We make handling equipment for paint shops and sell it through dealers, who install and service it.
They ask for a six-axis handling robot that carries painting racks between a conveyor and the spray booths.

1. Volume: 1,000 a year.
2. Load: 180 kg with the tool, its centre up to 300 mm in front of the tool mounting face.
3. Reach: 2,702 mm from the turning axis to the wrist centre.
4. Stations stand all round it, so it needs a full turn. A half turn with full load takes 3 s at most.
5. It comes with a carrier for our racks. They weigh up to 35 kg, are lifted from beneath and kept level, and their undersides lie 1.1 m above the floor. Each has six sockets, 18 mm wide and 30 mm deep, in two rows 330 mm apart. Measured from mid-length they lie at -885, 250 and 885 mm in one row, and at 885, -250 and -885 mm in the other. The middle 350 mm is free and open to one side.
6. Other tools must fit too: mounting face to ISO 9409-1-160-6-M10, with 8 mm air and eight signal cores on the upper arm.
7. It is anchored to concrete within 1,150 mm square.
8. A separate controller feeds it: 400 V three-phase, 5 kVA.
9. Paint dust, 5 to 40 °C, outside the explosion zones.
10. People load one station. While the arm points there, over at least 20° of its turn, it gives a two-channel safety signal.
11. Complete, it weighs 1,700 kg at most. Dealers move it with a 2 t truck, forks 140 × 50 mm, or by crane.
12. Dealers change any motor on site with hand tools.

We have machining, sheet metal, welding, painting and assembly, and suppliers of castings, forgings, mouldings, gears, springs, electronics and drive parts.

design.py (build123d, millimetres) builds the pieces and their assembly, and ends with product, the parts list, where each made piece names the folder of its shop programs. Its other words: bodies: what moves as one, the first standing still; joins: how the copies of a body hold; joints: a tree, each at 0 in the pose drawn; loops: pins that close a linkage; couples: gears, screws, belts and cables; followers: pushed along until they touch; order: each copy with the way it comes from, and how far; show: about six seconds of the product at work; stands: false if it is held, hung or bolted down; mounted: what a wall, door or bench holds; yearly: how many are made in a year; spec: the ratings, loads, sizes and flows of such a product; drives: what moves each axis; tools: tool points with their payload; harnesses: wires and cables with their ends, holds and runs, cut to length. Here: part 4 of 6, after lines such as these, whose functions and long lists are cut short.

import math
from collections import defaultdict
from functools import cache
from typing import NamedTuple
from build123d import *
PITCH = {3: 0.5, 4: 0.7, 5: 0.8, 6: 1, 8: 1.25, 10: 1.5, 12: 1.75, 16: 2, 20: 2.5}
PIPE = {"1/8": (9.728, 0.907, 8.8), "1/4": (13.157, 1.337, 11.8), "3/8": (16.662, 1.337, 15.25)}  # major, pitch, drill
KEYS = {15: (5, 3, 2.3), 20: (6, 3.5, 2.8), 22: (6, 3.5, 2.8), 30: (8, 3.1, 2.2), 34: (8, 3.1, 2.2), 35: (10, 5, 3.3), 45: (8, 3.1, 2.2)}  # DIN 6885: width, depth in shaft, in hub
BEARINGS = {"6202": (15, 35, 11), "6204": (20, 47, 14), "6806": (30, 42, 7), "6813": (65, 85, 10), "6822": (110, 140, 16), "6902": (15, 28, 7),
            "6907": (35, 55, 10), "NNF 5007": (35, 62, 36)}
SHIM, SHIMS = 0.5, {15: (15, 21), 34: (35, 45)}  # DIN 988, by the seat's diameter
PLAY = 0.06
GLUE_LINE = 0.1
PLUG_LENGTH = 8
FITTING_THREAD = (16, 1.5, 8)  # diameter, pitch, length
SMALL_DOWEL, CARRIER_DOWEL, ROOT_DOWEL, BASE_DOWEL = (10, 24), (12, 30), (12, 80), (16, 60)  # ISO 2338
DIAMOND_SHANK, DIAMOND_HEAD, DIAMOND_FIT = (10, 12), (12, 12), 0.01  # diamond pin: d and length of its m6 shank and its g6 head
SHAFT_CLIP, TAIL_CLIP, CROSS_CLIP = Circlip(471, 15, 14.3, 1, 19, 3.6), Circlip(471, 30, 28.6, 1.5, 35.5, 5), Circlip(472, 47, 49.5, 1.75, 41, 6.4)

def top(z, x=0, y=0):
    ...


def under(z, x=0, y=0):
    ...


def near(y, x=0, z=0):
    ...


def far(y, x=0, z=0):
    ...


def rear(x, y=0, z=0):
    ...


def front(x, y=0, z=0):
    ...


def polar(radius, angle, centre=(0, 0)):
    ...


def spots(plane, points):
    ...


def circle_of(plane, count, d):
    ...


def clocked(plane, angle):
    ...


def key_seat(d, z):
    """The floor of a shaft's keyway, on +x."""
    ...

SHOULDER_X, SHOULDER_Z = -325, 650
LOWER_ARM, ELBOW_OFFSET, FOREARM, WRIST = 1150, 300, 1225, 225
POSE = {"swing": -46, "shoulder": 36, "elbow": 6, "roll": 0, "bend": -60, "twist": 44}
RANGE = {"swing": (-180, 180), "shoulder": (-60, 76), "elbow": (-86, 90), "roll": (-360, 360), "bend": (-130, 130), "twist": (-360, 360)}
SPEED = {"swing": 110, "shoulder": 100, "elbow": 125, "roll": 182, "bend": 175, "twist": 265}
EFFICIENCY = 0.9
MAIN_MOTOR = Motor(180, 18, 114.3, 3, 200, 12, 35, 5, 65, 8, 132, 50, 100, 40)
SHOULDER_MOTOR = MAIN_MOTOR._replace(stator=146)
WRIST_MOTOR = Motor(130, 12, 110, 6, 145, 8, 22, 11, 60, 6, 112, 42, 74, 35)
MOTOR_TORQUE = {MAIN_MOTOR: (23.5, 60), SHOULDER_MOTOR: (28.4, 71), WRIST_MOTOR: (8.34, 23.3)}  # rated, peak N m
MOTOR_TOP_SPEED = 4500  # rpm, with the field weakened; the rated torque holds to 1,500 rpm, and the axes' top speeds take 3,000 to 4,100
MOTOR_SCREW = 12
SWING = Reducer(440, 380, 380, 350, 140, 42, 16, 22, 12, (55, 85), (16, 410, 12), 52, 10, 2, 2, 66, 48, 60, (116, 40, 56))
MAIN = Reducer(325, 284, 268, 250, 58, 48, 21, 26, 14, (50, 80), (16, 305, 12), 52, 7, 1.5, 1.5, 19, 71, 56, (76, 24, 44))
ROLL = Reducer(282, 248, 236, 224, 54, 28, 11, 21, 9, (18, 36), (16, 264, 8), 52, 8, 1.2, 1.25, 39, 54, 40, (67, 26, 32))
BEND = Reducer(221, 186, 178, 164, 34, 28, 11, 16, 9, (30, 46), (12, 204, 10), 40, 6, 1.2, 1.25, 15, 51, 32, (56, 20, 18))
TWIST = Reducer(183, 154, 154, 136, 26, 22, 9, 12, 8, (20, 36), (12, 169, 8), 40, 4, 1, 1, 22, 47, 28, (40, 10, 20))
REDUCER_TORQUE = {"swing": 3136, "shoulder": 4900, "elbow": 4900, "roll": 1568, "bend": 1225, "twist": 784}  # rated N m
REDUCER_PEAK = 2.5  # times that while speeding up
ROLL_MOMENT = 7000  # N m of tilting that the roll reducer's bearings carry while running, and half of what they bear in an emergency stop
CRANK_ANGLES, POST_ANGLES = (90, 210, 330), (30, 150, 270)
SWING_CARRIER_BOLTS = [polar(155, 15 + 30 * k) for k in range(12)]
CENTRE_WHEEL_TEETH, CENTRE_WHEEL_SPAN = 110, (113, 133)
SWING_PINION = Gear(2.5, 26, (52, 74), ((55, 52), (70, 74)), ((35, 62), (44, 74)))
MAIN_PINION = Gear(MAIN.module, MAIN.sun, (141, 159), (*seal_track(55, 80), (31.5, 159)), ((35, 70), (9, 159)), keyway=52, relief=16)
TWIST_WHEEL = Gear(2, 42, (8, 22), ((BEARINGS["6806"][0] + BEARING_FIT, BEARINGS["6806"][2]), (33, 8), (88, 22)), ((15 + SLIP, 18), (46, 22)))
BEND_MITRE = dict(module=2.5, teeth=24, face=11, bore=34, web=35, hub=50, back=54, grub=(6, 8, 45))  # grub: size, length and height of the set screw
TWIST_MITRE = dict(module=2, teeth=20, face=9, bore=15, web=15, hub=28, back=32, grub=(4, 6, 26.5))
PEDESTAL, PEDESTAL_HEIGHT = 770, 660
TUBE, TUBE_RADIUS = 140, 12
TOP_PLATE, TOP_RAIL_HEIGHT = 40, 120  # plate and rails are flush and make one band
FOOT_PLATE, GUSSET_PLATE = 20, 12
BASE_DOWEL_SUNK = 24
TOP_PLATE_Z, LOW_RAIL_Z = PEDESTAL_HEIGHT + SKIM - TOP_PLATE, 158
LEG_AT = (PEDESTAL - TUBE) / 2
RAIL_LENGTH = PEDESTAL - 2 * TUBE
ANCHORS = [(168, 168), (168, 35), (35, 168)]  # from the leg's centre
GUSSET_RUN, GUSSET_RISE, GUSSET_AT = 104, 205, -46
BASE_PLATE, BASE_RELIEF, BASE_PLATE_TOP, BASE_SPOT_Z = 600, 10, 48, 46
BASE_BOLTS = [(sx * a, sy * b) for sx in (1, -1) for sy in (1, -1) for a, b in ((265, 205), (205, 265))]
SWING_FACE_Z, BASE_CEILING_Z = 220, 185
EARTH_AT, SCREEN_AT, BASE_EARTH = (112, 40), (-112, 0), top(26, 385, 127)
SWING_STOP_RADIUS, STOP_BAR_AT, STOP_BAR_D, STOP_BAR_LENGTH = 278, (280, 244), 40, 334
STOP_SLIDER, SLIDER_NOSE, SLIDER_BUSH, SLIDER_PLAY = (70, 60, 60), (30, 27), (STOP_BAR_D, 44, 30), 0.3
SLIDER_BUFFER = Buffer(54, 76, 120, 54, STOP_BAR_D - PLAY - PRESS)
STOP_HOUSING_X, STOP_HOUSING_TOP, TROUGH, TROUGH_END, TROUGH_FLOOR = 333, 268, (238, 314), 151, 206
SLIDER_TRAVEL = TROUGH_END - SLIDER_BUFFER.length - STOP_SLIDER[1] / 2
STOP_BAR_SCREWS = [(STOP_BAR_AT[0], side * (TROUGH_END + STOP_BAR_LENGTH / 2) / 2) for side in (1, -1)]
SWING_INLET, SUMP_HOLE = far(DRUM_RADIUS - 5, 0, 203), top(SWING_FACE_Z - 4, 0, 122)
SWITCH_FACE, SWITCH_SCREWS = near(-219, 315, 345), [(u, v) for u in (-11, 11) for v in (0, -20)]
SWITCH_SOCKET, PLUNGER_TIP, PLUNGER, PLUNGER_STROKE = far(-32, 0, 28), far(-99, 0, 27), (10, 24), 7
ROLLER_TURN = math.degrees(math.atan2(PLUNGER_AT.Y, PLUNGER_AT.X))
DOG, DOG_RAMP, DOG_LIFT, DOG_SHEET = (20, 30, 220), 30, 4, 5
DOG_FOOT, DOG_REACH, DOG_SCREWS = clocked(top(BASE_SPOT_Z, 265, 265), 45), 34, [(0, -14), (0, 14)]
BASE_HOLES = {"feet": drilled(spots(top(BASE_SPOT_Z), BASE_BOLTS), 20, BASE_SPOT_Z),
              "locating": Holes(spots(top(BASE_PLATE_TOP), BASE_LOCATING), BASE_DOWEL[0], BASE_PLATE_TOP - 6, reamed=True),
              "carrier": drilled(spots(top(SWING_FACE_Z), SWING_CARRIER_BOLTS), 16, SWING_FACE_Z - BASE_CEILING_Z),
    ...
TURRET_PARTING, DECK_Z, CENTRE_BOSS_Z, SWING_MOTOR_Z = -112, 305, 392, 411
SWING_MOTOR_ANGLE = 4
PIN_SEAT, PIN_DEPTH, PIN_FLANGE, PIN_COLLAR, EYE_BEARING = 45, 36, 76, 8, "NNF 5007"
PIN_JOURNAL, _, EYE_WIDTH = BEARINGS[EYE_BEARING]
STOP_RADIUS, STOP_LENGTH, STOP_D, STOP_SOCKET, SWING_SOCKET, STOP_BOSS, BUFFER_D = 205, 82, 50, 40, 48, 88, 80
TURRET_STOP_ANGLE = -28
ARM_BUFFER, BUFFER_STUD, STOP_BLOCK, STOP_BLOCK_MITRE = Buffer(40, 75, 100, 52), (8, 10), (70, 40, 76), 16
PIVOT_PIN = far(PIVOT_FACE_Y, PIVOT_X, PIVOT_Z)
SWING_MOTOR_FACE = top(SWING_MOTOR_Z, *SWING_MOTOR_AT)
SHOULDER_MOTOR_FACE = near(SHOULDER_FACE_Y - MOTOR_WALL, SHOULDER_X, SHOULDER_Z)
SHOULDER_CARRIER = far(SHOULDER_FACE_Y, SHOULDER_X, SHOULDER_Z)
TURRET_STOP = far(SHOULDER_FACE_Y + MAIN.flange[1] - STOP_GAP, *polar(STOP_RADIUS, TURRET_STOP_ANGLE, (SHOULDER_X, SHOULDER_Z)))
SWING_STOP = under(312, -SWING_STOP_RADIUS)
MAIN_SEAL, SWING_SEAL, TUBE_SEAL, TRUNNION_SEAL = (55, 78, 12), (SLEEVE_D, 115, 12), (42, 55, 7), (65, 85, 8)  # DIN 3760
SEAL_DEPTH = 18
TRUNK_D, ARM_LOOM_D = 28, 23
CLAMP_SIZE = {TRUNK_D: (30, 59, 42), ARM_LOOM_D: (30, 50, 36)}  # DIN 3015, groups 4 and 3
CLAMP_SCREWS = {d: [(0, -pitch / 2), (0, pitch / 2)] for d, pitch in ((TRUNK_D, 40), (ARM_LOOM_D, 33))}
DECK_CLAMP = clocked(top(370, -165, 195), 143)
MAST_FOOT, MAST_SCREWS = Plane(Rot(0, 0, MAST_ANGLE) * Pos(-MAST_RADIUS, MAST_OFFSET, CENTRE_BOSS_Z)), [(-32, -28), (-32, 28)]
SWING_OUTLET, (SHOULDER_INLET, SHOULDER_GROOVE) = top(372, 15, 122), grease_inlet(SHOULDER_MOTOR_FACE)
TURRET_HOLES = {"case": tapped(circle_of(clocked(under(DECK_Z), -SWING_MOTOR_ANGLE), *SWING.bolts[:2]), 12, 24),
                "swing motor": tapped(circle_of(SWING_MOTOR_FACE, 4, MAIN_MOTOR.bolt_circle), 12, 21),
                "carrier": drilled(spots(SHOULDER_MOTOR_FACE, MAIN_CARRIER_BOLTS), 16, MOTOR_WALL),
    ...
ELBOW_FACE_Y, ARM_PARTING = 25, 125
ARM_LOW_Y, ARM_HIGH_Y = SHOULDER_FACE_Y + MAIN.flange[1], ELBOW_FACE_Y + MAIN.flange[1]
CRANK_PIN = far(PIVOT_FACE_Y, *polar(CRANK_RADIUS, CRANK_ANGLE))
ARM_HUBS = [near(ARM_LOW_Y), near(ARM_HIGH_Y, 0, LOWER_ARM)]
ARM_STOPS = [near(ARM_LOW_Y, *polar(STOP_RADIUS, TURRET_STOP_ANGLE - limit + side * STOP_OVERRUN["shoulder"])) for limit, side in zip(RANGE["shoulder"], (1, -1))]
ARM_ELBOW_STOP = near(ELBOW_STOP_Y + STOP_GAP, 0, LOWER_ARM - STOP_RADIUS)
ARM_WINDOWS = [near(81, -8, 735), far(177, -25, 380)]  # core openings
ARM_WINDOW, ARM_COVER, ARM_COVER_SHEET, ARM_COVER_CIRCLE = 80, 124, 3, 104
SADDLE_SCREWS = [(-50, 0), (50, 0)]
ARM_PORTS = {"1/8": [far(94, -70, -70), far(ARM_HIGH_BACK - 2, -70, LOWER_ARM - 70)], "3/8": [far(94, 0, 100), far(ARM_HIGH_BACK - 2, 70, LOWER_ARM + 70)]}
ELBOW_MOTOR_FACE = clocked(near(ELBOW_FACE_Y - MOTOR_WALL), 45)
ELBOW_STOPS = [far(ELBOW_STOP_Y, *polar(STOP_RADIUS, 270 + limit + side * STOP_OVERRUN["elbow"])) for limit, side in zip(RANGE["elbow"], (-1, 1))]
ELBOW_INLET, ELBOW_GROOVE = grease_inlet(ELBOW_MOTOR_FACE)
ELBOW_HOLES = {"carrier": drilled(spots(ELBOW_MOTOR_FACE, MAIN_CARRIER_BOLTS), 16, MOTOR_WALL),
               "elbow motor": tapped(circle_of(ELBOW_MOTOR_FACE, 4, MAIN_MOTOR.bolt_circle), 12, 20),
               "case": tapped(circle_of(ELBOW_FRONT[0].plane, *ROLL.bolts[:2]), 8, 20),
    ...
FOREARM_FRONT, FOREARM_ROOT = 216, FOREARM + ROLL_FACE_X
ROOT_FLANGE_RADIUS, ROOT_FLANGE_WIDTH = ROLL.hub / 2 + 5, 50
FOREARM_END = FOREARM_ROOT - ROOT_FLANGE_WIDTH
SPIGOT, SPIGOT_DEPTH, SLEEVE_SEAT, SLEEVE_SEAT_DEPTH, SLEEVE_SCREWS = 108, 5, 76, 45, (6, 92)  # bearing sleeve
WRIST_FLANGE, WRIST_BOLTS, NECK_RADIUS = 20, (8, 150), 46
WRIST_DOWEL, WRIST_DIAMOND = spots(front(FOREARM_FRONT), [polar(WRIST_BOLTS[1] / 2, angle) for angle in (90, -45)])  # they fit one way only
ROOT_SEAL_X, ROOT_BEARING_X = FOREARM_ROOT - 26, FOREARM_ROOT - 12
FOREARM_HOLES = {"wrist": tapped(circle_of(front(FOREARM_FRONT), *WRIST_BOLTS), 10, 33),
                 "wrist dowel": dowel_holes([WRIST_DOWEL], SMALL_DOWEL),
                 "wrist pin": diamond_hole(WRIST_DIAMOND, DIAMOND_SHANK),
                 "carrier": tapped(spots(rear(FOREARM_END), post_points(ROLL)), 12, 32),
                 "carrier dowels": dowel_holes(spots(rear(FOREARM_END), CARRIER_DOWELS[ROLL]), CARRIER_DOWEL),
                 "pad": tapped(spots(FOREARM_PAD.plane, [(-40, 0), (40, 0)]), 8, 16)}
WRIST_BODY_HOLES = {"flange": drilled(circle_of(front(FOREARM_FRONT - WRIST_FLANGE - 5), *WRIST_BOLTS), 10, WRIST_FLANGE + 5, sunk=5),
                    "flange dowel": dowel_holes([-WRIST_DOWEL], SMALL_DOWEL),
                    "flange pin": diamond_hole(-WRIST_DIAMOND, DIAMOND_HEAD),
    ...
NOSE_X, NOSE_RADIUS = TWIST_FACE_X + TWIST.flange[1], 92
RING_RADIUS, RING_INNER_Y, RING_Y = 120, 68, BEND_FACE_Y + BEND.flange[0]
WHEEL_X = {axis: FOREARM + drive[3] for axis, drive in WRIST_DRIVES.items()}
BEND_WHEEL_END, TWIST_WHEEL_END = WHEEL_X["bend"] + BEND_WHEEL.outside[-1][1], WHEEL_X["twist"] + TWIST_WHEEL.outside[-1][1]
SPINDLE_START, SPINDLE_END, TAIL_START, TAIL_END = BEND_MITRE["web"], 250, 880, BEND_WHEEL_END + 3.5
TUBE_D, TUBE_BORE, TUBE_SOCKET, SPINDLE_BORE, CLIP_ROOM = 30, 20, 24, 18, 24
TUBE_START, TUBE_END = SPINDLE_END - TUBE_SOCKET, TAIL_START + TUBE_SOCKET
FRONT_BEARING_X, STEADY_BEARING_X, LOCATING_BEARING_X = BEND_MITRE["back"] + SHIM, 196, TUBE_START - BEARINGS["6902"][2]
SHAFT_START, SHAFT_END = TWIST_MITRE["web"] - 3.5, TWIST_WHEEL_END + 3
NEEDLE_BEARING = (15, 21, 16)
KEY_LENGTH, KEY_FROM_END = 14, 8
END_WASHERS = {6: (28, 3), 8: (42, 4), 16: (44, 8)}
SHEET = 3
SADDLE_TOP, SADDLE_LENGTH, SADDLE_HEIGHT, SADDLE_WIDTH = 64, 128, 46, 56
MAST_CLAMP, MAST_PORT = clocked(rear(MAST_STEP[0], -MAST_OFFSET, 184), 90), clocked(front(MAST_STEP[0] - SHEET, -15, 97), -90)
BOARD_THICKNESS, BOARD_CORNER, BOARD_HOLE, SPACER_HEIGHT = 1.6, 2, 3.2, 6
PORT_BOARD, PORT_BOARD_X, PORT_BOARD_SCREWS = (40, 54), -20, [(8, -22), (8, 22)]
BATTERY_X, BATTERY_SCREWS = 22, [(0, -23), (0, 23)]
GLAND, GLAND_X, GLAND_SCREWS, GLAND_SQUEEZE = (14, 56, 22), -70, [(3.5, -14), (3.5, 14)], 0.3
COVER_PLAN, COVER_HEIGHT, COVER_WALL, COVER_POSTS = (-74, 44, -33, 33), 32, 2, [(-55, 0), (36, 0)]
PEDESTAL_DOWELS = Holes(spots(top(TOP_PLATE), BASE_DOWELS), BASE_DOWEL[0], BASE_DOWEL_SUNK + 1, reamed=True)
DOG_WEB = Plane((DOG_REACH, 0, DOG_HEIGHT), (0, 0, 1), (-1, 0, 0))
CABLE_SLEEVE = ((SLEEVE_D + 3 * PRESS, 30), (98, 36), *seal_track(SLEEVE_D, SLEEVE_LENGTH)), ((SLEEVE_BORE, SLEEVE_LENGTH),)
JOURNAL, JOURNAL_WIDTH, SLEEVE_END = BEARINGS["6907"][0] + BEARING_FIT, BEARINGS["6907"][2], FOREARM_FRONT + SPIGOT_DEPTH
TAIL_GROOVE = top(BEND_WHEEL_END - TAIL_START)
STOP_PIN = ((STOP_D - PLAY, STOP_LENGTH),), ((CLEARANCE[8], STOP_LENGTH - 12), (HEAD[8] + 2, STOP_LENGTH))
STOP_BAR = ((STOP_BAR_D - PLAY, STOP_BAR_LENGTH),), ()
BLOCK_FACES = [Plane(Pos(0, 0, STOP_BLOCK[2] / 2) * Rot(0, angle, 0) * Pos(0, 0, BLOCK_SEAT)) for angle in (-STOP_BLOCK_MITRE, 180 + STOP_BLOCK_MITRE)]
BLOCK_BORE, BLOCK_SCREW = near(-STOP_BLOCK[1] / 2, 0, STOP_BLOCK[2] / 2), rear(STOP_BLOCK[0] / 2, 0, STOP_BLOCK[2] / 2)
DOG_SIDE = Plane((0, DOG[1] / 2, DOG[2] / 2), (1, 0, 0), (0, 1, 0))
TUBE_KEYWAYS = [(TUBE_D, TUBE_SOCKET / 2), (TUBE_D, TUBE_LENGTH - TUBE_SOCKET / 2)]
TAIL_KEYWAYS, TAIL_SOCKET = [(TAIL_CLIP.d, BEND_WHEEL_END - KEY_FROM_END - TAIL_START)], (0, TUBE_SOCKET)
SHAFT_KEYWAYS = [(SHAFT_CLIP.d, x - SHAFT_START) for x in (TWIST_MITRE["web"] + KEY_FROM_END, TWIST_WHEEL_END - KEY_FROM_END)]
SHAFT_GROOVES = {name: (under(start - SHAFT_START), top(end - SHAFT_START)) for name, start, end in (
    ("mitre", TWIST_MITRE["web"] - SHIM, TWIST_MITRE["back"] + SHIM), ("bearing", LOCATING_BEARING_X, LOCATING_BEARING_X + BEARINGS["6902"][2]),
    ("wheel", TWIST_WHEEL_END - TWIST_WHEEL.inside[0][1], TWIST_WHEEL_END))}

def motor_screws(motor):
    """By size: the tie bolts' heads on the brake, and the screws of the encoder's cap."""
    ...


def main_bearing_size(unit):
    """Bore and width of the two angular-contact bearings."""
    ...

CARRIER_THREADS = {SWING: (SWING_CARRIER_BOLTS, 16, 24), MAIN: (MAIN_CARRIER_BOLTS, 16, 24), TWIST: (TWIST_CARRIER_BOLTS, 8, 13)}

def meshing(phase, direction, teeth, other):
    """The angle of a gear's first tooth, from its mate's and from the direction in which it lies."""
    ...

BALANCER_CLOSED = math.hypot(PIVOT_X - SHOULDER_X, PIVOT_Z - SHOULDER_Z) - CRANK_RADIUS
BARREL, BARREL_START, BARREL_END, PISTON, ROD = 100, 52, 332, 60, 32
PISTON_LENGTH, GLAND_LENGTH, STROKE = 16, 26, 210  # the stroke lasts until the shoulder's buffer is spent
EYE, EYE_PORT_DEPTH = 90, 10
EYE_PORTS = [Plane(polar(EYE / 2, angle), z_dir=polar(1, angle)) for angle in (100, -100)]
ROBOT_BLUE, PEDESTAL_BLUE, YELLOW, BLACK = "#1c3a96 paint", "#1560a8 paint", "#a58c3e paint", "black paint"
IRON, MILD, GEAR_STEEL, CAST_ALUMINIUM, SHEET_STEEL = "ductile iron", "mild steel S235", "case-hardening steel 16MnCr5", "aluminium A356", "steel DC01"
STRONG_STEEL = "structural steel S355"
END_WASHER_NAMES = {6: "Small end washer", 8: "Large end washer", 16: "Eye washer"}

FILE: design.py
MADE = [(MILD, PEDESTAL_BLUE, ["Pedestal leg", "Pedestal rail", "Pedestal top rail", "Pedestal top", "Pedestal foot", "Gusset"]),
        (IRON, ROBOT_BLUE, ["Base", "Turret", "Lower arm", "Elbow housing", "Wrist body", "Tilting housing", "Reducer cap"]),
        (CAST_ALUMINIUM, ROBOT_BLUE, ["Forearm", "Gear case", "Gear cover"]),
        ("aluminium 6061-T6", ROBOT_BLUE, ["Root flange"]),
        (MILD, YELLOW, ["Fork foot", "Fork arm", "Fork pocket", "Lifting lug"]),
        (GEAR_STEEL, "steel", ["Swing pinion", "Main pinion", "Roll pinion", "Wrist pinion", "Roll wheel", "Bend wheel", "Twist wheel", "Cheek wheel", "Cheek idler", "Balancer pin"]),
        ("hardened shaft steel", "steel", ["Bend tube", "Twist shaft"]),
        ("alloy steel 42CrMo4", "steel", ["Cross shaft", "Bend spindle", "Tail spindle", "Idler pin"]),
        (STRONG_STEEL, "steel", ["Cable sleeve", "Bearing sleeve"]),
        ("wear steel 450 HB", "steel", ["Small end washer", "Large end washer"]),
        ("wear steel 450 HB", "blackened steel", ["Eye washer"]),
        ("alloy steel 42CrMo4", ROBOT_BLUE, ["Stop pin", "Stop slider"]),
        ("hardened shaft steel", "chrome", ["Stop bar"]),
        (MILD, "zinc steel", ["Zone dog", "Dog bracket"]),
        ("ABS", "black plastic", ["Loom pan"]),
        ("steel C45", "brass", ["Tool flange"]),
        (SHEET_STEEL, ROBOT_BLUE, ["Arm cover", "Nose cover"]),
        (STRONG_STEEL, ROBOT_BLUE, ["Connector plate", "Elbow wing", "Stop block"]),
        (STRONG_STEEL, BLACK, ["Elbow guard", "Cable stay", "Cable mast"]),
        (SHEET_STEEL, BLACK, ["Cable saddle", "Base tray"]),
        ("PC-ABS V0", "black plastic", ["Multiport cover"]),
        ("foam", "black rubber", ["Cover gasket"]),
        ("aluminium 6061-T6", "aluminium", ["Tool disc", "Tool post", "Frame plate", "Frame rail", "Frame cross tube", "Frame skid", "Rack locator"]),
        ("FR4", "green plastic", ["Supply board", "Multiport board"])]
pieces = {name: {"folder": name.lower().replace(" ", "_"), "material": material, "finish": finish} for material, finish, names in MADE for name in names}
pieces["Grey multiport cover"] = {**pieces["Multiport cover"], "finish": "#a9ada6 plastic"}


def buy(name, what, finish="steel", material="steel", **more):
    pieces[name] = {"bought": what, "finish": finish, "material": material, **more}
    return name


def standard(name, code):
    pieces[name] = {"bought": code}
    return name


def female(d, start, end):
    return {"male": False, "d": d, "pitch": PITCH[d], "from": start, "to": end}



ON_BASE = Pos(0, 0, PEDESTAL_HEIGHT)
ON_TURRET = ON_BASE * Rot(0, 0, POSE["swing"])
ON_ARM = ON_TURRET * Pos(SHOULDER_X, 0, SHOULDER_Z) * Rot(0, -POSE["shoulder"], 0)
ON_ELBOW = ON_ARM * Pos(0, 0, LOWER_ARM) * Rot(0, POSE["elbow"], 0)
ON_FOREARM = ON_ELBOW * Pos(-FOREARM, 0, ELBOW_OFFSET) * Rot(-POSE["roll"], 0, 0)
ON_WRIST = ON_FOREARM * Rot(0, POSE["bend"], 0)
ON_FLANGE = ON_WRIST * Rot(-POSE["twist"], 0, 0)

places, bodies, body_of, sun_phases = defaultdict(list), defaultdict(list), {}, {}

order, joins, joints, loops, couples, drives = [], [], [], [], [], []


def at(frame, plane):
    return frame * plane.location


def point(place, *local):
    return [round(v, 3) for v in (place * Pos(*(local or (0, 0, 0)))).position]


def way(place, local=(0, 0, 1)):
    return [round(v, 6) for v in (place * Pos(*local)).position - place.position]


def lift(place, z, turn=0):
    return place * Pos(0, 0, z) * Rot(0, 0, turn)


def clock_angle(place, other):
    x, y, _ = way(place.inverse() * other, (1, 0, 0))
    return round(math.degrees(math.atan2(y, x)), 3)


def flipped(place):
    return place * Rot(180, 0, 0)


def copy(name, body, place):
    places[name].append(place)
    label = f"{name}-{len(places[name])}"
    bodies[body].append(label)
    body_of[label] = body
    return label


def put(steps, copies, side=None, travel=60):
    """A step of assembly: the copies come in from the +z of the place given as side."""
    steps.append({"put": copies, **({"from": way(side), "travel": travel} if side else {})})


def detour(steps, *moves):
    """The last step's copies come in round corners: moves (place, vector in it) lead on outward from where its travel ends."""
    if moves:
        step = steps.pop()
        steps.append({"put": step["put"], "path": [[v * step["travel"] for v in step["from"]], *(way(*move) for move in moves)]})


def fit(steps, name, body, place, side=None, travel=60, **joined):
    """Places one copy and gives it a step of its own; joined: press=, weld= or snap= with the copies that hold it."""
    label = copy(name, body, place)
    put(steps, [label], (side or place) if steps else None, travel)
    joins.extend([label, other, how] for how, others in joined.items() for other in ([others] if isinstance(others, str) else others))
    return label


def fit_group(steps, name, group, side, travel):
    steps.append({"group": name, "steps": group})
    put(steps, ["@" + name], side, travel)


def screws(steps, size, length, body, frame, where, grip=0, singly=False):
    """Socket screws whose heads lie grip above the spots."""
    name = standard(f"Screw M{size}x{length}", f"ISO4762 M{size}x{length}")
    labels = [copy(name, body, lift(at(frame, spot), grip)) for spot in where]
    for batch in [[label] for label in labels] if singly else [labels]:
        put(steps, batch, at(frame, where[0]), length + 2)
    return labels


def washers(steps, size, body, frame, where):
    put(steps, [copy(standard(f"Washer M{size}", f"ISO7089 M{size}"), body, at(frame, spot)) for spot in where], at(frame, where[0]), 40)


def hinge(name, on, moves, place, **more):
    joints.append({"name": name, "type": "hinge", "on": on, "moves": moves, "at": point(place), "axis": way(place), **more})


def follows(joint, drive, ratio, between, **more):
    couples.append({"follows": joint, "drive": drive, "ratio": ratio, "between": between, **more})


AXES = {"swing": ("base", "turret", ON_BASE * Pos(0, 0, DECK_Z)), "shoulder": ("turret", "lower arm", at(ON_ARM, near(0))),
        "elbow": ("lower arm", "elbow housing", at(ON_ELBOW, far(ARM_HIGH_Y))), "roll": ("elbow housing", "forearm", at(ON_FOREARM, front(FOREARM_ROOT))),
        "bend": ("forearm", "wrist", at(ON_WRIST, far(RING_Y))), "twist": ("wrist", "flange", at(ON_FLANGE, front(NOSE_X)))}
for axis, (fixed_link, moving_link, where) in AXES.items():
    hinge(axis, fixed_link, moving_link, where, range=[limit - POSE[axis] for limit in RANGE[axis]], after={other: 0 for other in AXES if other != axis})


# ---------------------------------------------------------------- units that several joints use

REDUCER_NAMES = {SWING: ("Swing", "hollow cycloidal reducer, size 320"), MAIN: ("Main", "cycloidal reducer, size 500"),
                 ROLL: ("Roll", f"hollow cycloidal reducer, size 160, main bearings for {ROLL_MOMENT} N m"), BEND: ("Bend", "cycloidal reducer, size 125"),
                 TWIST: ("Twist", "cycloidal reducer, size 80")}


def reducer(axis, unit, place, carrier_body, case_place, case_body):
    """Places a cycloidal reducer by its carrier, with the joints of its cranks and discs; the case's bolts are clocked as case_place is. Gives its copies."""
    kind, what = REDUCER_NAMES[unit]
    output = "case" if case_body == AXES[axis][1] else "carrier"
    sense = round(Vector(way(place)).dot(Vector(way(AXES[axis][2])))) * (1 if output == "case" else -1)
    points, d, depth = CARRIER_THREADS.get(unit, ([], 0, 0))
    threads, turn = [female(d, [*p, 0], [*p, depth]) for p in points], clock_angle(place, case_place)
    stroke = turn * unit.pins % 360
    sun_phases[axis] = meshing(stroke, CRANK_ANGLES[0] + 180, unit.planet, unit.sun) % (360 / unit.sun)
    parts = {"case": copy(buy(f"{kind} reducer case", what, ROBOT_BLUE), case_body, lift(place, 0, turn)),
             "carrier": copy(buy(f"{kind} reducer carrier", what, threads=threads), carrier_body, place),
             "seal": copy(buy(f"{kind} reducer seal", what, "black rubber", "rubber NBR"), case_body, flipped(lift(place, 13)))}
    for k, z in enumerate((unit.plate - main_bearing_size(unit)[1], unit.top - unit.hold)):
        parts[f"bearing {k}"] = copy(buy(f"{kind} reducer main bearing", what), case_body, lift(place, z))
    for k, angle in enumerate(CRANK_ANGLES, 1):
        name, crank = f"{axis} crank {k}", place * Pos(*polar(unit.crank_radius, angle))
        parts[f"crank {k}"] = copy(buy(f"{kind} reducer crankshaft", what), name, lift(crank, 0, stroke))
        hinge(name, carrier_body, name, lift(crank, unit.plate))
    for k, (side, z, over) in enumerate(((1, unit.plate + 0.2, 0), (-1, unit.plate + 2 * unit.disc + 0.8, 180)), 1):
        name, disc = f"{axis} disc {k}", place * Pos(*polar(side * unit.throw, stroke), z)
        parts[f"disc {k}"] = copy(buy(f"{kind} reducer disc", what), name, disc * Rot(0, over, 0))
        hinge(name, f"{axis} crank 1", name, disc * Pos(*polar(unit.crank_radius, CRANK_ANGLES[0])))
        follows(name, axis, -sense * unit.pins, [parts[f"disc {k}"], parts[output]], unit=True)
    for k in (1, 2, 3):
        follows(f"{axis} crank {k}", f"{axis} disc 1", -1, [parts[f"crank {k}"], parts["disc 1"]], unit=True)
    return parts


def input_gear(axis, unit, place, parts, on):
    """Adds the reducer's own input gear to its parts."""
    kind, what = REDUCER_NAMES[unit]
    name = f"{axis} input"
    parts["input"] = copy(buy(f"{kind} reducer input gear", what), name, place)
    hinge(name, on, name, lift(place, unit.top))
    follows(name, f"{axis} crank 1", -(unit.ratio + (on == body_of[parts["case"]])) / unit.pins, [parts["input"], parts["crank 1"]], unit=True)


MOTOR_NAMES = {MAIN_MOTOR: ("Main", "3.7 kW 14 A", (12600, 3900, 3000, 500)), SHOULDER_MOTOR: ("Shoulder", "4.4 kW 16.5 A", (15300, 4700, 3000, 500)),
               WRIST_MOTOR: ("Wrist", "1.3 kW 5.4 A", (5500, 1800, 1400, 300))}


def end_screw(steps, size, length, body, place):
    fit(steps, END_WASHER_NAMES[size], body, place, travel=20)
    screws(steps, size, length, body, place, [Plane.XY], END_WASHERS[size][1])


def sealing_washer(steps, body, place):
    fit(steps, buy("Sealing washer", "copper washer DIN 7603 A 8 x 14 x 1.5", "copper", "copper"), body, place, travel=20)


def servo(axis, motor, body, frame, face, pinion, gear, phase, ratio, reverse=False, **coupled):
    """Keys the pinion to the motor on the bench and bolts the motor to its face. Gives the motor's copies and its place."""
    kind, rating, grams = MOTOR_NAMES[motor]
    what = f"AC servo motor for robots 400 V {rating}, top speed {MOTOR_TOP_SPEED} rpm, with shaft seal, 24 V brake and absolute encoder"
    rotor_body, place, bench, parts = f"{axis} rotor", flipped(at(frame, face)), [], {}
    threads = {part: [female(size, point(spot.location), point(spot.location, 0, 0, -MOTOR_SCREW - 2)) for spot in motor_screws(motor)[size]] for part, size in (("brake", 6), ("encoder", 4))}
    threads["rotor"] = [female(motor.end_screw, [0, 0, motor.reach], [0, 0, motor.reach - 26])]
    for part, mass in zip(("stator", "rotor", "brake", "encoder"), grams):
        turning = part == "rotor"
        more = {"threads": threads[part]} if part in threads else {}
        name = buy(f"{kind} motor {part}", what, "steel" if turning else BLACK, grams=mass, **more)
        parts[part] = copy(name, rotor_body if turning else body, lift(place, 0, phase * turning))
    put(bench, list(parts.values()))
    for size, where in motor_screws(motor).items():
        screws(bench, size, MOTOR_SCREW, body, place, where)
    seat, length = lift(place, motor.shoulder, phase), gear.outside[-1][1]
    parts["pinion"] = fit(bench, pinion, rotor_body, flipped(lift(seat, length)) if reverse else seat, place, 70)
    if gear is MAIN_PINION:
        sealing_washer(bench, rotor_body, lift(seat, length))
        screws(bench, 8, 120, rotor_body, seat, [top(length)], 1.5)
    else:
        end_screw(bench, motor.end_screw, 20, rotor_body, lift(seat, gear.inside[0][1]))
    fit_group(order, f"{axis} motor", bench, at(frame, face), length + 130)
    corners = circle_of(face.offset(motor.lug), 4, motor.bolt_circle)
    if motor is WRIST_MOTOR:
        # The inner threads run through into the gear chamber, so each head is sealed.
        for spot in corners:
            sealing_washer(order, body, at(frame, spot))
        screws(order, motor.bolt, 25, body, frame, corners, 1.5, singly=True)
    else:
        screws(order, motor.bolt, 35, body, frame, corners)
    hinge(rotor_body, body, rotor_body, place)
    limits = (REDUCER_TORQUE[axis] * times for times in (1, REDUCER_PEAK))
    rated, peak = (round(min(torque * ratio * EFFICIENCY, limit)) for torque, limit in zip(MOTOR_TORQUE[motor], limits))
    drives.append({"joint": axis, "by": [parts["stator"], parts["rotor"]], "rated": rated, "peak": peak, "speed": SPEED[axis], "brake": True, **coupled})
    return {**parts, "place": place, "motor": motor}


def rolling_bearing(steps, size, place, shaft_body, housing_body, side=None, travel=60):
    """Gives the inner and the outer ring."""
    what = f"BEARING {size}" if size.startswith("62") else "deep groove ball bearing {}, {} x {} x {}".format(size + "-2RS" * (size == "6902"), *BEARINGS[size])
    if size == EYE_BEARING:
        what = "sealed double-row cylindrical roller bearing {}, {} x {} x {}".format(size, *BEARINGS[size])
    rings = [copy(buy(f"Bearing {size} {part} ring", what), body, place) for part, body in (("inner", shaft_body), ("outer", housing_body))]
    put(steps, rings, side or place, travel)
    return rings


def lip_seal(steps, size, body, place, housing, side=None, travel=130):
    rubber = "FKM" if size in (MAIN_SEAL, TUBE_SEAL) else "NBR"  # these two run at 9 to 12 m/s
    name = buy("Lip seal {}x{}".format(*size), "rotary shaft seal DIN 3760 {} x {} x {}, {}".format(*size, rubber), "black rubber", f"rubber {rubber}")
    return fit(steps, name, body, place, side, travel, press=housing)


def circlip(steps, clip, holder, place, side=None, travel=60):
    name = buy(f"Circlip {clip.d}", f"circlip DIN {clip.din} {clip.d} x {clip.thickness}", "blackened steel", "spring steel", flexible=True)
    fit(steps, name, body_of[holder], place, side, travel, snap=holder)


def dowels(steps, size, holder, frame, where, sunk=0):
    """Dowels (d, length) that are pressed into the holder, half way unless sunk says how far."""
    name = standard("Root dowel" if size is ROOT_DOWEL else f"Dowel {size[0]}", "ISO2338 {}x{}".format(*size))
    for spot in where:
        fit(steps, name, body_of[holder], lift(at(frame, spot), -(sunk or size[1] / 2)), travel=size[1] + 10, press=holder)


def diamond_pin(steps, holder, frame, spot, datum):
    """Its shank is pressed into the holder, with the head's relief pointing at the pilot or dowel that centres the joint."""
    x, y, _ = spot.to_local_coords(datum.origin)
    name = buy("Diamond pin", "diamond locating pin, hardened, shank {} m6 x {}, head {} g6 x {}".format(*DIAMOND_SHANK, *DIAMOND_HEAD))
    fit(steps, name, body_of[holder], lift(at(frame, spot), -DIAMOND_SHANK[1], math.degrees(math.atan2(y, x))), travel=30, press=holder)


def key(steps, d, shaft, place):
    width, sunk, proud = KEYS[d]
    return fit(steps, buy(f"Key {width}", f"parallel key DIN 6885 {width} x {sunk + proud - 0.3:.0f} x {KEY_LENGTH}"), body_of[shaft], place, travel=6, press=shaft)


def keyed_wheel(steps, name, link, shaft_body, place, d, turned_over=0):
    body = name.lower()
    hinge(body, link, body, lift(place, KEY_FROM_END))
    loops.append({"between": [body, shaft_body], "at": point(place, d / 2, 0, KEY_LENGTH - 2), "axis": way(place)})
    return fit(steps, name, body, flipped(lift(place, turned_over)) if turned_over else place, place)


def grease_plugs(steps, body, frame, ports):
    for size, where in ports.items():
        thread = {"male": True, "d": PIPE[size][0], "pitch": PIPE[size][1], "from": [0, 0, 0], "to": [0, 0, -PLUG_LENGTH]}
        for spot in where:
            fit(steps, buy(f"Grease plug {PIPE[size][0]:.0f}", f"hexagon socket pipe plug {size} inch", "zinc steel", threads=[thread]), body, at(frame, spot), travel=20)


def crash_buffer(name, buffer):
    size, length = BUFFER_STUD
    stud = {} if buffer.bore else {"threads": [{"male": True, "d": size, "pitch": PITCH[size], "from": [0, 0, 0], "to": [0, 0, -length]}]}
    return buy(name, "one-shot crash buffer {} x {}, {} kN over {} mm, with soft nose".format(*buffer), "blackened steel", **stud)


def stop_pin(steps, body, frame, face, padded=False, depth=STOP_SOCKET):
    floor = face.offset(-depth)
    pin = fit(steps, "Stop pin", body, at(frame, floor), travel=depth + 10)
    screws(steps, 8, 80, body, frame, [floor], STOP_PIN[1][0][1])
    if padded:
        buffer = buy("Stop buffer", f"urethane tube {STOP_D - 1} x {BUFFER_D}, 40 long", "#16306e plastic", "TPU")
        fit(steps, buffer, body, lift(at(frame, floor), STOP_LENGTH - 41), press=pin)
    return pin


def shim(steps, seat, body, place):
    fit(steps, buy(f"Shim {SHIMS[seat][0]}", "shim ring DIN 988 {} x {} x {}".format(*SHIMS[seat], SHIM)), body, place, flipped(place), 30)


def mitre_gear(steps, gear, shaft, place, set_screw=True):
    """Its thrust goes through a shim into a shoulder. The shim is picked on the bench, 0.3 to 0.7 thick, for the mounting distance as gauged in the casting."""
    (size, length, z), bore, body = gear["grub"], gear["bore"], body_of[shaft]
    what = "hardened and ground mitre gear, module {module}, {teeth} teeth, bore {bore} H7 with keyway and set screw hole".format(**gear)
    name = buy(f"{'Bend' if gear is BEND_MITRE else 'Twist'} mitre gear", what, threads=[female(size, [0, gear["hub"] / 2, z], [0, bore / 2, z])])
    shim(steps, bore, body, lift(place, gear["back"]))
    key(steps, bore, shaft, at(place, key_seat(bore, gear["web"] + KEY_FROM_END)))
    detour(steps, (place, (0, 0, -40)))
    label = fit(steps, name, body, place, flipped(place))
    if set_screw:
        fit(steps, standard(f"Set screw M{size}", f"ISO4026 M{size}x{length}"), body, at(place, far(bore / 2 + length, 0, z)), travel=length + 2)
    return label


def clinch_nuts(steps, sheet, frame, where, thickness=SHEET):
    """Takes the sheet that was placed last to the press first, for a nut behind each spot."""
    arrival, bench = steps.pop(), [{"put": [sheet]}]
    for spot in where:
        fit(bench, standard("Clinch nut", "CLINCH M6"), body_of[sheet], flipped(at(frame, spot.offset(-thickness))), travel=6, press=sheet)
    steps += [{"group": f"{sheet} with nuts", "steps": bench}, {**arrival, "put": [f"@{sheet} with nuts"]}]


def cable_clamp(steps, d, body, place, closing):
    """Gives the hold of the harness. Its screws go in with the closing steps, once the loom lies in it."""
    height = CLAMP_SIZE[d][2]
    clamp = fit(steps, buy(f"Cable clamp {d}", f"cable clamp DIN 3015 for {d} mm", "black plastic", "PP"), body, place, travel=20)
    closed = screws(closing, 6, 50 if d == TRUNK_D else 45, body, place, spots(top(height), CLAMP_SCREWS[d]))
    return {"by": clamp, "at": point(place, 0, 0, height / 2), "along": way(place, (1, 0, 0)), "after": closed[0]}


def saddle_clamp(body, frame, plane, length=16):
    place = at(frame, plane)
    saddle = fit(order, "Cable saddle", body, place)
    clinch_nuts(order, saddle, place, spots(top(SADDLE_HEIGHT), CLAMP_SCREWS[ARM_LOOM_D]))
    screws(order, 8, length, body, frame, spots(plane, SADDLE_SCREWS), SHEET)
    return cable_clamp(order, ARM_LOOM_D, body, lift(place, SADDLE_HEIGHT), clamping)


def fittings(steps, body, frame, where):
    """The air fitting and the signal socket at one end of the gripper's lines."""
    d, pitch, length = FITTING_THREAD
    threads = [{"male": True, "d": d, "pitch": pitch, "from": [0, 0, 0], "to": [0, 0, -length]}]
    names = {"air": buy("Air fitting", "bulkhead push-in fitting for 8 mm hose, M16 x 1.5, with blanking plug", "black plastic", "brass", threads=threads, grams=25),
             "signal": buy("Signal socket", "M12 panel socket, 8 poles, in a swivelling M16 x 1.5 thread, with dust cap", "#a5352c plastic", "brass", threads=threads, grams=25)}
    return {line: fit(steps, names[line], body, at(frame, spot), travel=20) for line, spot in where.items()}


def on_spacers(steps, name, body, place, holes):
    spacer = buy("Board spacer", f"spacer 3.2 x 6 x {SPACER_HEIGHT}", "brass", "brass")
    put(steps, [copy(spacer, body, place * Pos(*p)) for p in holes], place, 20)
    label = fit(steps, name, body, lift(place, SPACER_HEIGHT), travel=30)
    screws(steps, 3, 12, body, place, spots(top(SPACER_HEIGHT + BOARD_THICKNESS), holes))
    return label


def multiport(steps, body, place):
    """The board and battery pack of two axes."""
    unit = {"board": on_spacers(steps, "Multiport board", body, place * Pos(PORT_BOARD_X, 0), PORT_BOARD_SCREWS), "place": place, "body": body}
    unit["battery"] = fit(steps, buy("Battery pack", "lithium battery pack 3.6 V ER17330 with lead", "#5a3f8c plastic", "ABS", grams=18), body, place * Pos(BATTERY_X, 0), travel=30)
    screws(steps, 3, 6, body, place, spots(top(2, BATTERY_X), BATTERY_SCREWS))
    unit["gland"] = fit(steps, buy("Cable gland", "split cable entry gland, four ways", "black rubber", "TPE"), body, place * Pos(GLAND_X, 0), travel=30)
    unit["closed"] = screws(clamping, 3, 25, body, place, spots(top(GLAND[2], GLAND_X), GLAND_SCREWS))[0]
    fit(steps, "Cover gasket", body, place, travel=30)
    return unit


def multiport_cover(name, unit, *moves):
    spacer = buy("Cover spacer", f"spacer 3.2 x 6 x {COVER_HEIGHT - COVER_WALL}", "brass", "brass")
    put(order, [copy(spacer, unit["body"], unit["place"] * Pos(*p)) for p in COVER_POSTS], unit["place"], 25)
    detour(order, *moves)
    fit(order, name, unit["body"], unit["place"], travel=35)
    detour(order, *moves)
    screws(order, 3, 35, unit["body"], unit["place"], spots(top(COVER_HEIGHT), COVER_POSTS))
    detour(order, *moves)


# ---------------------------------------------------------------- pedestal: MAG fillet welds

QUARTERS = [Rot(0, 0, 90 * k) for k in range(4)]
weldment, legs, feet, anchors = [], [], [], []
RAIL_HEIGHTS = {"Pedestal rail": LOW_RAIL_Z, "Pedestal top rail": TOP_PLATE_Z - TOP_RAIL_HEIGHT / 2}
pedestal_top = fit(weldment, "Pedestal top", "base", Pos(0, 0, TOP_PLATE_Z))
for quarter in QUARTERS:
    legs.append(fit(weldment, "Pedestal leg", "base", quarter * Pos(LEG_AT, LEG_AT, FOOT_PLATE), flipped(quarter), weld=pedestal_top))
for k, quarter in enumerate(QUARTERS):
    for rail, z in RAIL_HEIGHTS.items():
        fit(weldment, rail, "base", at(quarter, rear(-RAIL_LENGTH / 2, LEG_AT, z)), at(quarter, far(0)), 160,
            weld=[legs[k], legs[(k + 1) % 4], *[pedestal_top] * (z > LOW_RAIL_Z)])
for leg, quarter in zip(legs, QUARTERS):
    corner = quarter * Pos(LEG_AT, LEG_AT)
    feet.append(fit(weldment, "Pedestal foot", "base", corner, flipped(quarter), weld=leg))
    for plane in (near(GUSSET_AT + GUSSET_PLATE / 2, TUBE / 2, FOOT_PLATE), rear(GUSSET_AT - GUSSET_PLATE / 2, TUBE / 2, FOOT_PLATE)):
        fit(weldment, "Gusset", "base", at(corner, plane), at(corner, plane) * Rot(0, 90, 0), 150, weld=[leg, feet[-1]])
order += weldment
anchor = buy("Floor anchor", "chemical anchor stud M16", "zinc steel", threads=[{"male": True, "d": 16, "pitch": 2, "from": [0, 0, 0], "to": [0, 0, 58]}])
for quarter in QUARTERS:
    corner = quarter * Pos(LEG_AT, LEG_AT)
    anchors += [copy(anchor, "base", corner * Pos(*p)) for p in ANCHORS]
    put(order, anchors[-3:], corner)
    washers(order, 16, "base", corner, spots(top(FOOT_PLATE), ANCHORS))
    put(order, [copy(standard("Nut M16", "ISO4032 M16"), "base", corner * Pos(*p, FOOT_PLATE + 3)) for p in ANCHORS], corner)

# ---------------------------------------------------------------- base and swing

swing_place, swing_bench, head, foot = at(ON_BASE, top(SWING_FACE_Z)), [], [], []
turret = fit(head, "Turret", "turret", ON_TURRET)
swing_parts = reducer("swing", SWING, swing_place, "base", lift(ON_TURRET, 0, SWING_MOTOR_ANGLE), "turret")
input_gear("swing", SWING, swing_place, swing_parts, "turret")
put(swing_bench, list(swing_parts.values()))
# The bearing is pressed on by its inner ring while an anvil reaches the centre gear through the carrier's bore; its outer ring then slides into the turret.
centre_bearing = rolling_bearing(swing_bench, "6822", lift(swing_place, CENTRE_WHEEL_SPAN[1] + 5), "swing input", "turret")
joins.append([centre_bearing[0], swing_parts["input"], "press"])
fit_group(head, "swing reducer", swing_bench, flipped(swing_place), 90)
screws(head, 12, 50, "turret", ON_TURRET, TURRET_HOLES["case"].spots, 30)
swing_stop_pin = stop_pin(head, "turret", ON_TURRET, SWING_STOP, depth=SWING_SOCKET)
base = fit(foot, "Base", "base", ON_BASE)
sleeve_mouth = lift(swing_place, -CABLE_SLEEVE[0][0][1])
cable_sleeve = fit(foot, "Cable sleeve", "base", sleeve_mouth, travel=130, press=base)
fit(foot, buy("Throat liner", "insulating throat liner for 3 inch rigid conduit", "black plastic", "PA6"), "base", sleeve_mouth, flipped(sleeve_mouth), 220, press=cable_sleeve)
base_earth_screw = screws(foot, 6, 12, "base", ON_BASE, [BASE_EARTH])[0]
detour(foot, (ON_BASE, (0, -40, 60)), (ON_BASE, (120, 0, 0)))
bar_place, slider_bench = at(ON_BASE, far(0, *STOP_BAR_AT)), []
bar_ends = bar_place, flipped(bar_place)
stop_slider = fit(slider_bench, "Stop slider", "stop slider", ON_BASE * Pos(STOP_BAR_AT[0], 0, STOP_BAR_AT[1] - STOP_SLIDER[2] / 2))
for side in bar_ends:
    fit(slider_bench, buy("Slider bush", "PTFE-lined wrapped bush ISO 3547, {} x {} x {}".format(*SLIDER_BUSH), "bronze", "bronze"), "stop slider", side, bar_ends[1], 70, press=stop_slider)
fit_group(foot, "stop slider", slider_bench, ON_BASE, 100)
slider_buffers = [fit(foot, crash_buffer("Slider buffer", SLIDER_BUFFER), "base", flipped(lift(side, TROUGH_END)), ON_BASE, 100) for side in bar_ends]
fit(foot, "Stop bar", "base", lift(bar_place, -STOP_BAR_LENGTH / 2), travel=STOP_BAR_LENGTH + 10, press=slider_buffers)
for spot in spots(top(STOP_BAR_AT[1] + STOP_BAR[0][0][0] / 2 + 10), STOP_BAR_SCREWS):
    fit(foot, standard("Set screw M8", "ISO4026 M8x10"), "base", at(ON_BASE, spot), travel=40)
joints.append({"name": "stop slider", "type": "slide", "on": "base", "moves": "stop slider", "at": point(bar_place), "axis": way(bar_place), "range": [-SLIDER_TRAVEL, SLIDER_TRAVEL]})
followers = [{"joint": "stop slider", "between": [stop_slider, swing_stop_pin], "pushed": True}]
dog_place = at(ON_BASE, DOG_FOOT)
fit(foot, "Dog bracket", "base", dog_place)
screws(foot, 8, 20, "base", ON_BASE, BASE_HOLES["dog"].spots, DOG_SHEET)
dog_web = at(dog_place, DOG_WEB)
zone_dog = fit(foot, "Zone dog", "base", flipped(dog_web) * DOG_SIDE.location.inverse(), dog_place, 80)
screws(foot, 6, 16, "base", flipped(dog_web), spots(top(DOG_SHEET), DOG_SCREWS))
fit_group(foot, "turret", head, swing_place, 200)
screws(foot, 16, 55, "base", ON_BASE, spots(under(BASE_CEILING_Z), SWING_CARRIER_BOLTS))
dowels(order, BASE_DOWEL, pedestal_top, Pos(0, 0, TOP_PLATE_Z), PEDESTAL_DOWELS.spots, BASE_DOWEL_SUNK)
fit(order, "Loom pan", "base", Pos(0, 0, TOP_PLATE_Z + TOP_PLATE + GLUE_LINE), glue=pedestal_top)
fit_group(order, "base", foot, ON_BASE, 50)
# The base screws take the top plate's whole thread. Class 12.9 on 300 HV washers, tightened crosswise to 590 N m.
for k in range(0, len(BASE_BOLTS), 2):
    pair = spots(top(BASE_SPOT_Z), BASE_BOLTS[k:k + 2])
    washers(order, 20, "base", ON_BASE, pair)
    screws(order, 20, 90, "base", ON_BASE, pair, 3)
lip_seal(order, SWING_SEAL, "turret", at(ON_TURRET, top(CENTRE_BOSS_Z - SWING_SEAL[2])), turret)

motors, holds, ports, clamping = {}, {}, [], []
swing_spur = CENTRE_WHEEL_TEETH / SWING_PINION.teeth
motors["swing"] = servo("swing", MAIN_MOTOR, "turret", ON_TURRET, clocked(SWING_MOTOR_FACE, -90), "Swing pinion", SWING_PINION,
                        -90 - meshing(-POSE["swing"], SWING_MOTOR_ANGLE, CENTRE_WHEEL_TEETH, SWING_PINION.teeth), swing_spur * (SWING.ratio + 1))
follows("swing rotor", "swing input", swing_spur, [motors["swing"]["pinion"], swing_parts["input"]])
grease_plugs(order, "base", ON_BASE, {"1/4": [SWING_INLET]})
grease_plugs(order, "turret", ON_TURRET, {"3/8": [SWING_OUTLET]})

mast_place = at(ON_TURRET, MAST_FOOT)
mast = fit(order, "Cable mast", "turret", mast_place)
clinch_nuts(order, mast, mast_place, spots(MAST_CLAMP, CLAMP_SCREWS[TRUNK_D]))
screws(order, 8, 16, "turret", ON_TURRET, TURRET_HOLES["mast"].spots, SHEET)
ports.append(multiport(order, "turret", at(mast_place, MAST_PORT)))
holds["mast"] = cable_clamp(order, TRUNK_D, "turret", at(mast_place, MAST_CLAMP), clamping)
holds["deck"] = cable_clamp(order, ARM_LOOM_D, "turret", at(ON_TURRET, DECK_CLAMP), clamping)
switch_place = at(ON_TURRET, SWITCH_FACE)
switch_name = "safety position switch 24 V with sprung roller plunger for cams up to 1 m/s in a swivelling head, two positive-opening NC contacts, M8 socket and bracket"
plunger_place = at(switch_place, clocked(PLUNGER_TIP, ROLLER_TURN))
zone_switch = copy(buy("Zone switch", switch_name, "black plastic", "PBT", grams=200), "turret", switch_place)
plunger = copy(buy("Switch plunger", switch_name), "switch plunger", plunger_place)
put(order, [zone_switch, plunger], switch_place)
screws(order, 6, 20, "turret", ON_TURRET, TURRET_HOLES["switch"].spots, 8)
joints.append({"name": "switch plunger", "type": "slide", "on": "turret", "moves": "switch plunger", "at": point(plunger_place, 0, 0, PLUNGER[1] - 4),
               "axis": way(plunger_place), "range": [0, PLUNGER_STROKE]})
followers.append({"joint": "switch plunger", "between": [plunger, zone_dog], "toward": -1})

# ---------------------------------------------------------------- shoulder and elbow

shoulder_place, elbow_place = at(ON_TURRET, SHOULDER_CARRIER), at(ON_ELBOW, clocked(far(ELBOW_FACE_Y), 45))
stop_pin(order, "turret", ON_TURRET, TURRET_STOP)
pin_end, block_bench = at(ON_TURRET, clocked(TURRET_STOP.offset(STOP_LENGTH - STOP_SOCKET - 1), 180 - TURRET_STOP_ANGLE)), []
block_place = pin_end * BLOCK_BORE.location.inverse()
fit(block_bench, "Stop block", "turret", block_place)

for face in BLOCK_FACES:
    fit(block_bench, crash_buffer("Arm buffer", ARM_BUFFER), "turret", at(block_place, face), travel=20)
fit_group(order, "stop block", block_bench, pin_end, 50)
fit(order, "Set screw M8", "turret", at(block_place, BLOCK_SCREW.offset(-PLAY / 2)), travel=12)
arm_bench, elbow_bench, main_parts = [], [], {}
lower_arm = fit(arm_bench, "Lower arm", "lower arm", ON_ARM)
for axis, place, hub, link in (("shoulder", shoulder_place, ARM_HUBS[0], "turret"), ("elbow", elbow_place, ARM_HUBS[1], "elbow housing")):
    main_parts[axis] = reducer(axis, MAIN, place, link, ON_ARM, "lower arm")
    put(arm_bench, list(main_parts[axis].values()), flipped(place), 80)
    screws(arm_bench, 12, 50, "lower arm", ON_ARM, circle_of(hub, *MAIN.bolts[:2]), 30)
for spot in ARM_STOPS:
    stop_pin(arm_bench, "lower arm", ON_ARM, spot)
stop_pin(arm_bench, "lower arm", ON_ARM, ARM_ELBOW_STOP)
for window in ARM_WINDOWS:
    fit(arm_bench, "Arm cover", "lower arm", at(ON_ARM, window))
    screws(arm_bench, 5, 12, "lower arm", ON_ARM, circle_of(window, 4, ARM_COVER_CIRCLE), ARM_COVER_SHEET)
grease_plugs(arm_bench, "lower arm", ON_ARM, ARM_PORTS)
fit_group(order, "lower arm", arm_bench, shoulder_place, 330)
screws(order, 16, 50, "turret", ON_TURRET, TURRET_HOLES["carrier"].spots)

elbow_housing = fit(elbow_bench, "Elbow housing", "elbow housing", ON_ELBOW)
for spot in ELBOW_STOPS:
    stop_pin(elbow_bench, "elbow housing", ON_ELBOW, spot, padded=True)
fit_group(order, "elbow housing", elbow_bench, flipped(elbow_place), 150)
screws(order, 16, 50, "elbow housing", ON_ELBOW, ELBOW_HOLES["carrier"].spots)

# Both take the 4.4 kW motor. The elbow has no balancer, and holds 4,400 N m of its 4,900 with the full payload 300 ahead of the flange.
for axis, link, frame, face, casting, place, port in (("shoulder", "turret", ON_TURRET, clocked(SHOULDER_MOTOR_FACE, 180), turret, shoulder_place, SHOULDER_INLET),
                                                      ("elbow", "elbow housing", ON_ELBOW, clocked(ELBOW_MOTOR_FACE, -90), elbow_housing, elbow_place, ELBOW_INLET)):
    lip_seal(order, MAIN_SEAL, link, lift(at(frame, face), -SEAL_DEPTH), casting)
    turn = clock_angle(flipped(at(frame, face)), place)
    motors[axis] = servo(axis, SHOULDER_MOTOR, link, frame, face, "Main pinion", MAIN_PINION, turn + sun_phases[axis], MAIN.ratio)
    follows(f"{axis} rotor", f"{axis} crank 1", -MAIN.planet / MAIN.sun, [motors[axis]["pinion"], main_parts[axis]["crank 1"]])
    grease_plugs(order, link, frame, {"1/8": [port]})

# The balancer pulls the arm upright, with 5,900 N m at 76 degrees; that leaves the shoulder drive 4,300 N m at most, either way.
pin_faces = at(ON_TURRET, PIVOT_PIN), at(ON_ARM, CRANK_PIN)
eyes = [lift(face, PIN_COLLAR + EYE_WIDTH / 2).position for face in pin_faces]
eye_places = [Plane(eye, other - eye, way(pin_faces[0])).location for eye, other in (eyes, eyes[::-1])]
balancer_name, balancer = f"nitrogen gas balancer, pulling, 25 kN at 12.2 MPa, 35 kN drawn out, stroke {STROKE}", []
eye_threads = [{"male": False, "d": PIPE["1/8"][0], "pitch": PIPE["1/8"][1], "from": point(port.location), "to": point(port.location, 0, 0, -EYE_PORT_DEPTH)} for port in EYE_PORTS]
balancer_parts = [copy(buy(f"Balancer {part}", balancer_name, finish, grams=grams, threads=eye_threads), f"balancer {part}", place)
                  for (part, finish, grams), place in zip((("cylinder", BLACK, 11500), ("rod", "chrome", 4000)), eye_places)]
put(balancer, balancer_parts)
for part, place, link in zip(balancer_parts, eye_places, ("turret", "lower arm")):
    joins.append([rolling_bearing(balancer, EYE_BEARING, lift(place, -EYE_WIDTH / 2), link, body_of[part])[1], part, "press"])
for face, casting in zip(pin_faces, (turret, lower_arm)):
    fit(order, "Balancer pin", body_of[casting], lift(face, -PIN_DEPTH), press=casting)
fit_group(order, "balancer", balancer, pin_faces[0], 120)
for face, casting in zip(pin_faces, (turret, lower_arm)):
    end_screw(order, 16, 110, body_of[casting], lift(face, PIN_COLLAR + EYE_WIDTH))
for part, place in zip(balancer_parts, eye_places):
    grease_plugs(order, body_of[part], place, {"1/8": EYE_PORTS})
drawn_out = (eyes[1] - eyes[0]).length - BALANCER_CLOSED
hinge("balancer pivot", "turret", "balancer cylinder", eye_places[0])
joints.append({"name": "balancer stroke", "type": "slide", "on": "balancer cylinder", "moves": "balancer rod", "at": point(eye_places[0], BARREL_END, 0, 0),
               "axis": way(eye_places[0], (1, 0, 0)), "range": [round(-4 - drawn_out, 1), round(STROKE - 4 - drawn_out, 1)]})
loops.append({"between": ["balancer rod", "lower arm"], "at": point(eye_places[1]), "axis": way(eye_places[1])})

# ---------------------------------------------------------------- forearm, with the roll reducer and the two long shafts

# With the full payload the roll reducer's bearings carry 3,200 N m at rest, 4,400 in a fast swing and 4,800 in a brake stop, of 7,000 allowed.
# The elbow's peak torque gives 8,000 N m for a moment, of 14,000.
forearm_bench, roll_bench, wrist_bench, cartridge, sleeve_bench, tube_bench, shaft_bench = [], [], [], [], [], [], []
roll_place, tube_place, shaft_place = at(ON_FOREARM, rear(FOREARM_ROOT)), at(ON_FOREARM, rear(0)), at(ON_FOREARM, clocked(rear(0), 180))
from_wrist, on_shaft, on_tail = flipped(tube_place), lift(shaft_place, SHAFT_START), lift(tube_place, TAIL_START)
needle_bearing = buy("Needle bearing", "sealed drawn cup needle bearing HK 1516-2RS")

# Both long shafts run at 4,000 rpm. With two bearings at each end of its free length the twist shaft whirls above 6,500 rpm, the tube above 8,000.
twist_shaft = fit(shaft_bench, "Twist shaft", "twist shaft", on_shaft)
circlip(shaft_bench, SHAFT_CLIP, twist_shaft, at(on_shaft, SHAFT_GROOVES["bearing"][1]), from_wrist, 220)
locating_bearing = rolling_bearing(shaft_bench, "6902", lift(shaft_place, LOCATING_BEARING_X), "twist shaft", "bend tube", from_wrist, 220)
circlip(shaft_bench, SHAFT_CLIP, twist_shaft, at(on_shaft, SHAFT_GROOVES["bearing"][0]), from_wrist, 220)

tail_spindle = fit(tube_bench, "Tail spindle", "bend tube", on_tail)
for x, side in ((TUBE_END + 1, from_wrist), (WHEEL_X["bend"] - 1 - NEEDLE_BEARING[2], tube_place)):
    fit(tube_bench, needle_bearing, "bend tube", lift(tube_place, x), side, press=tail_spindle)
keyed_tube = []
bend_tube = fit(keyed_tube, "Bend tube", "bend tube", lift(tube_place, TUBE_START))
for keyway in TUBE_KEYWAYS:
    key(keyed_tube, TUBE_D, bend_tube, at(lift(tube_place, TUBE_START), key_seat(*keyway)))
fit_group(tube_bench, "keyed tube", keyed_tube, from_wrist, 40)

bearing_sleeve = fit(sleeve_bench, "Bearing sleeve", "forearm", lift(tube_place, FRONT_BEARING_X))
steady_bearing = rolling_bearing(sleeve_bench, "6907", lift(tube_place, STEADY_BEARING_X), "bend tube", "forearm")
lip_seal(sleeve_bench, TUBE_SEAL, "forearm", lift(tube_place, SLEEVE_END - TUBE_SEAL[2]), bearing_sleeve)

bend_spindle = fit(cartridge, "Bend spindle", "bend tube", lift(tube_place, SPINDLE_START))
fit(cartridge, needle_bearing, "bend tube", lift(tube_place, SPINDLE_START + 1), from_wrist, press=bend_spindle)
fit_group(cartridge, "bearing sleeve", sleeve_bench, from_wrist, 200)
front_bearing = rolling_bearing(cartridge, "6907", lift(tube_place, FRONT_BEARING_X), "bend tube", "forearm", from_wrist)
bend_mitre = mitre_gear(cartridge, BEND_MITRE, bend_spindle, tube_place)
fit_group(cartridge, "twist shaft", shaft_bench, tube_place, 250)
fit_group(cartridge, "bend tube", tube_bench, tube_place, 870)
circlip(cartridge, SHAFT_CLIP, twist_shaft, at(on_shaft, SHAFT_GROOVES["mitre"][1]), from_wrist)
twist_mitre = mitre_gear(cartridge, TWIST_MITRE, twist_shaft, shaft_place, set_screw=False)
shim(cartridge, TWIST_MITRE["bore"], "twist shaft", lift(shaft_place, TWIST_MITRE["web"] - SHIM))  # it makes the other up to 1 mm
circlip(cartridge, SHAFT_CLIP, twist_shaft, at(on_shaft, SHAFT_GROOVES["mitre"][0]))

wrist_body = fit(wrist_bench, "Wrist body", "forearm", ON_FOREARM)
fit_group(wrist_bench, "wrist shafts", cartridge, tube_place, 220)
screws(wrist_bench, 5, 20, "forearm", ON_FOREARM, WRIST_BODY_HOLES["sleeve"].spots, 2 * SPIGOT_DEPTH)

forearm = fit(forearm_bench, "Forearm", "forearm", ON_FOREARM)
dowels(forearm_bench, SMALL_DOWEL, forearm, ON_FOREARM, [WRIST_DOWEL])
diamond_pin(forearm_bench, forearm, ON_FOREARM, WRIST_DIAMOND, WRIST_DOWEL)
dowels(forearm_bench, ROOT_DOWEL, forearm, ON_FOREARM, FOREARM_HOLES["carrier dowels"].spots, CARRIER_DOWEL[1] / 2)
root_flange = fit(forearm_bench, "Root flange", "forearm", lift(tube_place, FOREARM_END))
fit_group(forearm_bench, "wrist body", wrist_bench, from_wrist, 900)
screws(forearm_bench, 10, 50, "forearm", ON_FOREARM, FOREARM_HOLES["wrist"].spots, WRIST_FLANGE, singly=True)
# Its lip faces the roll reducer's grease.
lip_seal(forearm_bench, TUBE_SEAL, "forearm", flipped(lift(tube_place, ROOT_SEAL_X + TUBE_SEAL[2])), root_flange, tube_place, 180)
root_bearing = rolling_bearing(forearm_bench, "6907", lift(tube_place, ROOT_BEARING_X), "bend tube", "forearm", travel=160)
joins += [[piece, seat, "press"] for piece, seat in ((bend_tube, bend_spindle), (bend_tube, tail_spindle), (locating_bearing[1], bend_spindle), (root_bearing[0], tail_spindle),
                                                     *zip(front_bearing + steady_bearing, (bend_spindle, bearing_sleeve) * 2))]
roll_parts = reducer("roll", ROLL, roll_place, "forearm", at(ON_ELBOW, rear(0)), "elbow housing")
input_gear("roll", ROLL, roll_place, roll_parts, "elbow housing")
put(roll_bench, list(roll_parts.values()))
# The wheel is pressed on while an anvil still reaches the input gear through the carrier's bore, so that no bearing takes the force.
wheels = {"roll": fit(roll_bench, "Roll wheel", "roll input", lift(tube_place, WHEEL_X["roll"]), travel=70, press=roll_parts["input"])}
fit_group(forearm_bench, "roll reducer", roll_bench, roll_place, 150)
screws(forearm_bench, 12, 150, "forearm", ON_FOREARM, FOREARM_HOLES["carrier"].spots, ROOT_FLANGE_WIDTH + ROLL.top)

# Each wheel is held on its own shaft, with 2 mm of air to the next.
key(forearm_bench, TAIL_CLIP.d, tail_spindle, at(on_tail, key_seat(*TAIL_KEYWAYS[0])))
wheels["bend"] = keyed_wheel(forearm_bench, "Bend wheel", "elbow housing", "bend tube", lift(tube_place, WHEEL_X["bend"]), TAIL_CLIP.d)
circlip(forearm_bench, TAIL_CLIP, tail_spindle, at(on_tail, TAIL_GROOVE))
circlip(forearm_bench, SHAFT_CLIP, twist_shaft, at(on_shaft, SHAFT_GROOVES["wheel"][0]), shaft_place)
key(forearm_bench, SHAFT_CLIP.d, twist_shaft, at(on_shaft, key_seat(*SHAFT_KEYWAYS[1])))
twist_hub = TWIST_WHEEL.inside[0][1]
wheels["twist"] = keyed_wheel(forearm_bench, "Twist wheel", "elbow housing", "twist shaft", lift(shaft_place, TWIST_WHEEL_END - twist_hub), SHAFT_CLIP.d, twist_hub)
circlip(forearm_bench, SHAFT_CLIP, twist_shaft, at(on_shaft, SHAFT_GROOVES["wheel"][1]))
tail_bearing = rolling_bearing(forearm_bench, "6806", lift(shaft_place, TWIST_WHEEL_END - BEARINGS["6806"][2]), "twist wheel", "elbow housing")
joins.append([tail_bearing[0], wheels["twist"], "press"])
fit_group(order, "forearm", forearm_bench, from_wrist, 130)
screws(order, 8, 35, "elbow housing", ON_ELBOW, ELBOW_HOLES["case"].spots, ROLL.flange[1] - ROLL.flange[0])
